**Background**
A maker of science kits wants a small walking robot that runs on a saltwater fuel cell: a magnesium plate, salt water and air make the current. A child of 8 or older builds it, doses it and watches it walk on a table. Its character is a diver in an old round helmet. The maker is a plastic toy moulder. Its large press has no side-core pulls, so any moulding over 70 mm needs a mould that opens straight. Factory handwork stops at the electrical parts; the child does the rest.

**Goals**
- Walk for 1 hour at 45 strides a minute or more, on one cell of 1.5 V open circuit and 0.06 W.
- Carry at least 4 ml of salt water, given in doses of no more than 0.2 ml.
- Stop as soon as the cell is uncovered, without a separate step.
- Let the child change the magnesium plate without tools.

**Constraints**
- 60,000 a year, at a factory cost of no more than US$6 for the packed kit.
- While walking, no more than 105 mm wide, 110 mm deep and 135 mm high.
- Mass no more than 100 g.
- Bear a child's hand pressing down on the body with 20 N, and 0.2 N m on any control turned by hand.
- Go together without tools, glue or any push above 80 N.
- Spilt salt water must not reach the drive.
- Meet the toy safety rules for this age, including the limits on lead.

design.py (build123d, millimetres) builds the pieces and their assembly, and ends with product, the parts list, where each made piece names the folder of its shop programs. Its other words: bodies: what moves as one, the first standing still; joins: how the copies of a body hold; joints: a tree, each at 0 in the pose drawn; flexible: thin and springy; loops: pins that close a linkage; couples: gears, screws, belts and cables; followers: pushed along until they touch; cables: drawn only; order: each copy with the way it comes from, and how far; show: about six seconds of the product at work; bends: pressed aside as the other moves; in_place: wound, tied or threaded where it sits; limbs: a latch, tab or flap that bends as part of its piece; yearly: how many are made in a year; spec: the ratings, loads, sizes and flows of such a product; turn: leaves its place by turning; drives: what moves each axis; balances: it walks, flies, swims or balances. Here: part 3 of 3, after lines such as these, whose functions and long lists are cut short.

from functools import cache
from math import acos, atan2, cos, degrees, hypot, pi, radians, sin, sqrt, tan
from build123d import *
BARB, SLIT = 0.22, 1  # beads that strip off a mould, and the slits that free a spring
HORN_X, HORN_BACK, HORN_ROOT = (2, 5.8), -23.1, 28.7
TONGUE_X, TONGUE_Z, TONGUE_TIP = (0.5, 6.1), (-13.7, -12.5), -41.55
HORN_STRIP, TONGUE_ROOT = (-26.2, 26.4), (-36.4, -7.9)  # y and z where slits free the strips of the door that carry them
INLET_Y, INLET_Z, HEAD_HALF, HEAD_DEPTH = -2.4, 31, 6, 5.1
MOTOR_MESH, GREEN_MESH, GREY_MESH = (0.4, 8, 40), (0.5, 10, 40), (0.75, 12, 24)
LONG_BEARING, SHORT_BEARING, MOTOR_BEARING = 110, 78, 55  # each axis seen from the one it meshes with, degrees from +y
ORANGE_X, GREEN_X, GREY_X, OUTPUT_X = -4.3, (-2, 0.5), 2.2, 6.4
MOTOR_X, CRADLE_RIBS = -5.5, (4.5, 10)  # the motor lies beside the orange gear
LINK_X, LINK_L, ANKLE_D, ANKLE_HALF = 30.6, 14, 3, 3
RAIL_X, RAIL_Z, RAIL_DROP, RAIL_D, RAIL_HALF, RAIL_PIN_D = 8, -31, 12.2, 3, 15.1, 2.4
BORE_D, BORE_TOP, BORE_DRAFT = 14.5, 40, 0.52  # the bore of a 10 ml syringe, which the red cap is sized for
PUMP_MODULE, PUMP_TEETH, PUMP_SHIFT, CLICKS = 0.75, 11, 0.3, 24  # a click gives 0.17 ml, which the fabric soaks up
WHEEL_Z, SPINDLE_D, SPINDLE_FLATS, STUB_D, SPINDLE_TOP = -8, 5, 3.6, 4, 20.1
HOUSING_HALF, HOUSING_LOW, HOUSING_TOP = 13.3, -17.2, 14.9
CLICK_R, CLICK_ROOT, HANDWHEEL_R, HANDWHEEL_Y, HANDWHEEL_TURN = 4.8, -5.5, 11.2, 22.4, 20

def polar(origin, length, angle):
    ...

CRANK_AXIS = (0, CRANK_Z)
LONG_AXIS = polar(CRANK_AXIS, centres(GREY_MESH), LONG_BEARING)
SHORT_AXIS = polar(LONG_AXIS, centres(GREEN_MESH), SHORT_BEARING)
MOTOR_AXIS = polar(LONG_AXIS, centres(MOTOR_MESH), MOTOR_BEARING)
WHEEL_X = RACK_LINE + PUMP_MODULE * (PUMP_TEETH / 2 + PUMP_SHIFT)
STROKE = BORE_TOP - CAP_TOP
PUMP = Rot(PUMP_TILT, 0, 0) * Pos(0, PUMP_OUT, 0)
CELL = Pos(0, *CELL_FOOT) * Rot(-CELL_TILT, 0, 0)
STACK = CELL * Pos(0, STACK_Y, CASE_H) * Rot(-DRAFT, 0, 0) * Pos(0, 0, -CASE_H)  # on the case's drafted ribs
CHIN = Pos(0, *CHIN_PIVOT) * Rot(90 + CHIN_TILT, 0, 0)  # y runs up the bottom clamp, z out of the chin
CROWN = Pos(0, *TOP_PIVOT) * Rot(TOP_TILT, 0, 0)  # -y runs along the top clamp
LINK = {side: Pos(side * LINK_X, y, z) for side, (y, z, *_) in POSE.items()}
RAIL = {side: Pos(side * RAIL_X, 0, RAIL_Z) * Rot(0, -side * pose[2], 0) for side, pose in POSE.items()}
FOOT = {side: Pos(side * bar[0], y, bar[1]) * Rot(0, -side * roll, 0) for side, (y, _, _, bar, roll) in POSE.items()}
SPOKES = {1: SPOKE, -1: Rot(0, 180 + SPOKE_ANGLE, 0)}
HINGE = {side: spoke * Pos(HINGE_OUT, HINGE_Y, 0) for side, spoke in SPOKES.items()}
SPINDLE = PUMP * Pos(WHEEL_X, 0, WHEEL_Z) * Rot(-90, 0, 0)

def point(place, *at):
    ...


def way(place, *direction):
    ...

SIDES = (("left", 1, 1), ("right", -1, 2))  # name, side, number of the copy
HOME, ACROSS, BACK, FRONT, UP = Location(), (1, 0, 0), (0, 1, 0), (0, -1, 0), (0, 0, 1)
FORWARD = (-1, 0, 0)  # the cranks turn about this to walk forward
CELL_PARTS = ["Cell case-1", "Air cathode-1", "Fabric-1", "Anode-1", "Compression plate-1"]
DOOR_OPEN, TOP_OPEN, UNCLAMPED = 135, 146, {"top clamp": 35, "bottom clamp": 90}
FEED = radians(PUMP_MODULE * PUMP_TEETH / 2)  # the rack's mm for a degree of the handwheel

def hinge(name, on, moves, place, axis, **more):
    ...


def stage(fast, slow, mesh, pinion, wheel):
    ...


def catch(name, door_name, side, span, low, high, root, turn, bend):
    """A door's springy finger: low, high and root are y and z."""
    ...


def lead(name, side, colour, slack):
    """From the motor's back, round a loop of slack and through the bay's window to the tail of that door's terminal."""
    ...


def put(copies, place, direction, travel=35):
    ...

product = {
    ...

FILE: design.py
    "bodies": {
        "body": ["Front shell-1", "Rear shell-1", "Gearbox plate-1", "Motor-1", "Long rod-1",
                 "Short rod-1", "Tank-1", "Pump housing-1", "Feed hose-1", *CELL_PARTS,
                 *[f"{piece}-{n}" for piece in ("Porthole", "Side cover", "Hinge piece") for _, _, n in SIDES]],
        "rotor": ["Motor shaft-1", "Motor pinion-1"],
        "orange gear": ["Orange gear-1"],
        "green gear": ["Green gear-1"],
        "grey pinion": ["Green gear-2", "Grey pinion-1"],
        "crankshaft": ["Hex rod-1", "Output gear-1", "Crank-1", "Crank-2"],
        **{f"{name} link": [f"{name.title()} link-1"] for name, _, _ in SIDES},
        **{f"{name} rail": [f"Rail-{n}"] for name, _, n in SIDES},
        **{f"{name} foot": [f"{name.title()} foot-1", f"Slider-{n}"] for name, _, n in SIDES},
        **{f"{name} door": [f"{name.title()} {piece}-1" for piece in ("door", "eye", "lashes")] + [f"Contact holder-{n}", f"Terminal-{n}"]
           for name, _, n in SIDES},
        "top clamp": ["Top clamp-1"],
        "bottom clamp": ["Bottom clamp-1", "Mouth tube-1", "Mouth tube-2"],
        "handwheel": ["Pump pinion-1", "Handwheel-1"],
        "rack": ["Rack-1", "Piston cap-1"],
    },
    "joins": [
        ["Rear shell-1", "Front shell-1", "snap"],
        ["Gearbox plate-1", "Front shell-1", "press"],
        ["Motor pinion-1", "Motor shaft-1", "press"],
        ["Output gear-1", "Hex rod-1", "press"],
        ["Tank-1", "Rear shell-1", "snap"],
        ["Pump housing-1", "Rear shell-1", "snap"],
        ["Handwheel-1", "Pump pinion-1", "press"],
        ["Piston cap-1", "Rack-1", "snap"],
        ["Cell case-1", "Front shell-1", "snap"],
        ["Compression plate-1", "Cell case-1", "snap"],
        ["Top clamp-1", "Front shell-1", "snap"],
        ["Bottom clamp-1", "Front shell-1", "snap"],
        ["Feed hose-1", "Tank-1", "press"],
        ["Feed hose-1", "Compression plate-1", "press"],
        *[join for name, _, n in SIDES for join in (
            [f"Porthole-{n}", "Front shell-1", "snap"],
            [f"Porthole-{n}", "Rear shell-1", "snap"],
            [f"Hinge piece-{n}", "Front shell-1", "snap"],
            [f"Crank-{n}", "Hex rod-1", "press"],
            [f"Slider-{n}", f"{name.title()} foot-1", "snap"],
            [f"Slider-{n}", f"Rail-{n}", "snap"],  # its hooks spring over the bar, on which it then slides
            [f"{name.title()} link-1", f"Crank-{n}", "snap"],
            [f"{name.title()} link-1", f"{name.title()} foot-1", "snap"],
            [f"{name.title()} eye-1", f"{name.title()} door-1", "snap"],
            [f"{name.title()} lashes-1", f"{name.title()} door-1", "press"],
            [f"Contact holder-{n}", f"{name.title()} door-1", "press"],
            [f"Mouth tube-{n}", "Bottom clamp-1", "press"])],
    ],
    "joints": [
        hinge("crank", "body", "crankshaft", Pos(0, *CRANK_AXIS), FORWARD),
        hinge("grey pinion", "body", "grey pinion", Pos(GREY_X, *LONG_AXIS), FORWARD),
        hinge("green gear", "body", "green gear", Pos(GREEN_X[0], *SHORT_AXIS), FORWARD),
        hinge("orange gear", "body", "orange gear", Pos(ORANGE_X, *LONG_AXIS), FORWARD),
        hinge("rotor", "body", "rotor", Pos(MOTOR_X, *MOTOR_AXIS), FORWARD),
        *[joint for name, side, n in SIDES for joint in (
            hinge(f"{name} crank pin", "crankshaft", f"{name} link", LINK[side], ACROSS),
            hinge(f"{name} ankle", f"{name} link", f"{name} foot", LINK[side] * Pos(0, 0, -LINK_L), BACK),
            {**hinge(f"{name} slider", f"{name} foot", f"{name} rail", FOOT[side], BACK), "type": "turn-slide"},
            # a door swings freely only when it is unclamped; shut, both clamps hold it
            hinge(f"{name} door", "body", f"{name} door", HINGE[side], (0, 0, 1), range=[0, DOOR_OPEN], holds_by="hand", after=UNCLAMPED))],
        # each clamp catches on both doors
        hinge("top clamp", "body", "top clamp", CROWN, FORWARD, range=[0, TOP_OPEN], holds_by=["Top clamp-1", "Left door-1"]),
        hinge("bottom clamp", "body", "bottom clamp", CHIN, ACROSS,
              range=[0, UNCLAMPED["bottom clamp"]], holds_by=["Bottom clamp-1", "Left door-1"]),
        # the click holds the handwheel too
        hinge("handwheel", "body", "handwheel", SPINDLE, (0, 0, 1), range=[0, round(STROKE / FEED)], holds_by=["Piston cap-1", "Tank-1"]),
        {**hinge("rack", "body", "rack", PUMP, (0, 0, 1), range=[0, STROKE]), "type": "slide"},
    ],
    # each rail swings on a pin in either shell
    "loops": [{"between": [f"{name} rail", "body"], "at": point(RAIL[side], 0, end * (RAIL_HALF + 1.2), 0), "axis": way(RAIL[side], *BACK)}
              for name, side, _ in SIDES for end in (-1, 1)],
    "limbs": [
        {"name": "click", "of": "Pump housing-1",
         "box": [[CLICK_ROOT + 0.3, HOUSING_TOP - 1.2, WHEEL_Z - 1.9], [WHEEL_X - CLICK_R + 0.6, 16, WHEEL_Z + 1.9]],
         "at": point(PUMP, CLICK_ROOT + 0.3, HOUSING_TOP - 0.5, WHEEL_Z), "axis": way(PUMP, 0, 0, -1), "range": [0, 6]},
        *[limb for name, side, _ in SIDES for limb in (
            catch(f"{name} horn", name, side, (0, HORN_X[1] + SLIT / 2),
                  (HORN_STRIP[0] - 1.5, HORN_STRIP[1]), (HORN_BACK + 0.5, 36.5), HORN_STRIP, -1, 6),
            catch(f"{name} tongue", name, side, (0, TONGUE_X[1] + SLIT / 2), (TONGUE_TIP - 0.5, TONGUE_Z[0] - 0.7),
                  (-33, TONGUE_ROOT[1]), TONGUE_ROOT, 1, 7))],
    ],
    "followers": [
        {"joint": "click", "between": ["click", "Handwheel-1"], "toward": -1},
        *[{"joint": f"{name} {part}", "between": [f"{name} {part}", clamp], "toward": -1}
          for name, _, _ in SIDES for part, clamp in (("horn", "Top clamp-1"), ("tongue", "Bottom clamp-1"))],
    ],
    "couples": [
        stage("grey pinion", "crank", GREY_MESH, "Grey pinion-1", "Output gear-1"),
        stage("green gear", "grey pinion", GREEN_MESH, "Green gear-1", "Green gear-2"),
        stage("orange gear", "green gear", GREEN_MESH, "Orange gear-1", "Green gear-1"),
        stage("rotor", "orange gear", MOTOR_MESH, "Motor pinion-1", "Orange gear-1"),
        {"follows": "rack", "drive": "handwheel", "ratio": FEED, "between": ["Rack-1", "Pump pinion-1"]},
    ],
    # 0.04 mN m at 9,000 rpm (0.13 at stall), through 160 to 1 at 65%; greased as the order says, a step asks about 3 mN m
    "drives": [{"joint": "crank", "by": ["Motor-1", "Motor shaft-1"], "rated": 0.004, "peak": 0.013, "speed": 340, "brake": False}],
    "balances": True,  # it walks
    "order": [
        {"put": ["Front shell-1"]},
        # each shaft is laid in its forks with its own gears, which roll into mesh; teeth and forks get silicone grease
        {"group": "long shaft", "steps": [{"put": ["Long rod-1"]}, *[put([copy], HOME, ACROSS, 32)
                                                                     for copy in ("Orange gear-1", "Green gear-2", "Grey pinion-1")]]},
        put(["@long shaft"], HOME, BACK),
        {"group": "short shaft", "steps": [{"put": ["Short rod-1"]}, put(["Green gear-1"], HOME, ACROSS, 20)]},
        put(["@short shaft"], HOME, BACK),
        {"group": "crankshaft", "steps": [{"put": ["Hex rod-1"]}, put(["Output gear-1"], HOME, ACROSS, 20),
                                          *[put([f"{piece}-{n}"], HOME, (side, 0, 0), 20)
                                            for piece in ("Side cover", "Crank") for _, side, n in SIDES]]},
        put(["@crankshaft"], HOME, BACK),
        # a terminal is soldered to each of the motor's leads beforehand, and passed out through its window, the red lead's on the left
        {"group": "motor", "steps": [{"put": ["Motor-1", "Motor shaft-1"]}, put(["Motor pinion-1"], HOME, ACROSS, 6)]},
        {"put": ["@motor"], "path": [way(HOME, 0, *polar((0, 0), 1.5, MOTOR_BEARING)), way(HOME, 0, 30, 0)]},
        put(["Gearbox plate-1"], HOME, BACK),
        *[{"put": [f"Rail-{n}"], "path": [way(HOME, 0, 2.5, 0), way(HOME, 0, 0, -25)]} for _, _, n in SIDES],
        put(["Rear shell-1"], HOME, BACK, 50),
        *[put([f"Porthole-{n}"], SPOKES[side], ACROSS, 10) for _, side, n in SIDES],
        {"group": "syringe", "steps": [{"put": ["Rack-1"]}, put(["Piston cap-1"], PUMP, UP, 10), put(["Tank-1"], PUMP, UP, 15)]},
        put(["@syringe"], PUMP, BACK),
        *[put([copy], PUMP, BACK) for copy in ("Pump pinion-1", "Pump housing-1", "Handwheel-1")],
        {"group": "cell", "steps": [{"put": CELL_PARTS[:1]}, *[put([copy], STACK, UP, 32) for copy in CELL_PARTS[1:]]]},
        put(["@cell"], CELL, FRONT),
        # each door is built up beside the shell, on its lead's slack
        *[step for name, side, n in SIDES for step in (
            {"group": f"{name} door", "steps": [{"put": [f"{name.title()} door-1"]}, put([f"{name.title()} eye-1"], HOME, FRONT, 10),
                                                *[put([copy], HOME, BACK, 20)
                                                  for copy in (f"{name.title()} lashes-1", f"Terminal-{n}", f"Contact holder-{n}")],
                                                put([f"Hinge piece-{n}"], SPOKES[side], ACROSS, 10)]},
            put([f"@{name} door"], HOME, FRONT))],
        {**put(["Top clamp-1"], HOME, BACK, 6), "turn": {"at": point(CROWN), "axis": way(CROWN, *FORWARD), "angle": 60}},
        {"group": "mouth", "steps": [{"put": ["Bottom clamp-1"]},
                                     *[put([f"Mouth tube-{n}"], HOME, (side, 0, 0), 12) for _, side, n in SIDES]]},
        put(["@mouth"], CHIN, UP, 15),
        {"put": ["Feed hose-1"], "in_place": "threaded"},  # through the top clamp's loop, and onto both spigots
        # sliders, runners and crank pins get silicone grease, of which the runner's groove keeps a store
        *[step for name, side, n in SIDES for step in (
            {**put([f"Slider-{n}"], FOOT[side], (side, 0, 0), 10),
             "turn": {"at": point(FOOT[side]), "axis": way(FOOT[side], 0, side, 0), "angle": 90}},
            put([f"{name.title()} foot-1"], FOOT[side], (0, 0, -1), 15),
            put([f"{name.title()} link-1"], HOME, (side, 0, 0), 15))],
    ],
    # Electrics: there is no board, sensor or switch.
    # - One supply rail: the magnesium-air cell, 1.5 V open and about 1.2 V at 50 mA (150 mA with the motor stalled).
    # - The motor hangs straight on it, by two 32 AWG leads that bear 0.5 A; shorted, the cell gives less, so there is no fuse.
    # - Plus: Air cathode-1, Terminal-1 on the left door, red lead. Minus: Anode-1, Terminal-2 on the right door, black lead.
    # - The doors are the switch and the stop: opening either lifts its terminal off the cell's tab.
    "cables": [lead("left", 1, "red", [((-10, -4, 16), (1, 0, 0.3)), ((8, 3, 17), (1, 0.5, 0)), ((19, 4, 23), (0, -0.8, 1))]),
               lead("right", -1, "black", [((-28, 7, 9), (-0.3, 1, 0.6)), ((-20, 11, 20), (1, -0.2, 0.5)), ((-7, 3, 24), FRONT)])],
    "bends": [["Terminal-1", "Air cathode-1"], ["Terminal-2", "Anode-1"], ["Feed hose-1", "Top clamp-1"]],
    "spec": {
        "grams": 70,
        "loads": [{"on": "Front shell-1", "newtons": 20, "way": [0, 0, -1]},
                  {"joint": "handwheel", "newton_metres": 0.2}],  # a child's hand
        "volts": 1.5, "watts": 0.06, "run_hours": 1,
        "flows": [{"of": "salt water", "bar": 0.05, "in": point(PUMP, 0, 0, BORE_TOP - 2),
                   "out": point(STACK, 0, INLET_Y, INLET_Z - 2), "bore": 0.8}],
    },
    "show": [
        {"move": UNCLAMPED, "seconds": 0.4},
        {"move": {"left door": 110, "right door": 110}, "seconds": 0.7},
        {"move": {"handwheel": 2 * 360 / CLICKS}, "seconds": 0.7},
        {"move": {"left door": 0, "right door": 0}, "seconds": 0.6},
        {"move": dict.fromkeys(UNCLAMPED, 0), "seconds": 0.4},
        {"move": {"crank": 1080}, "seconds": 3.3, "steady": True},
    ],
}
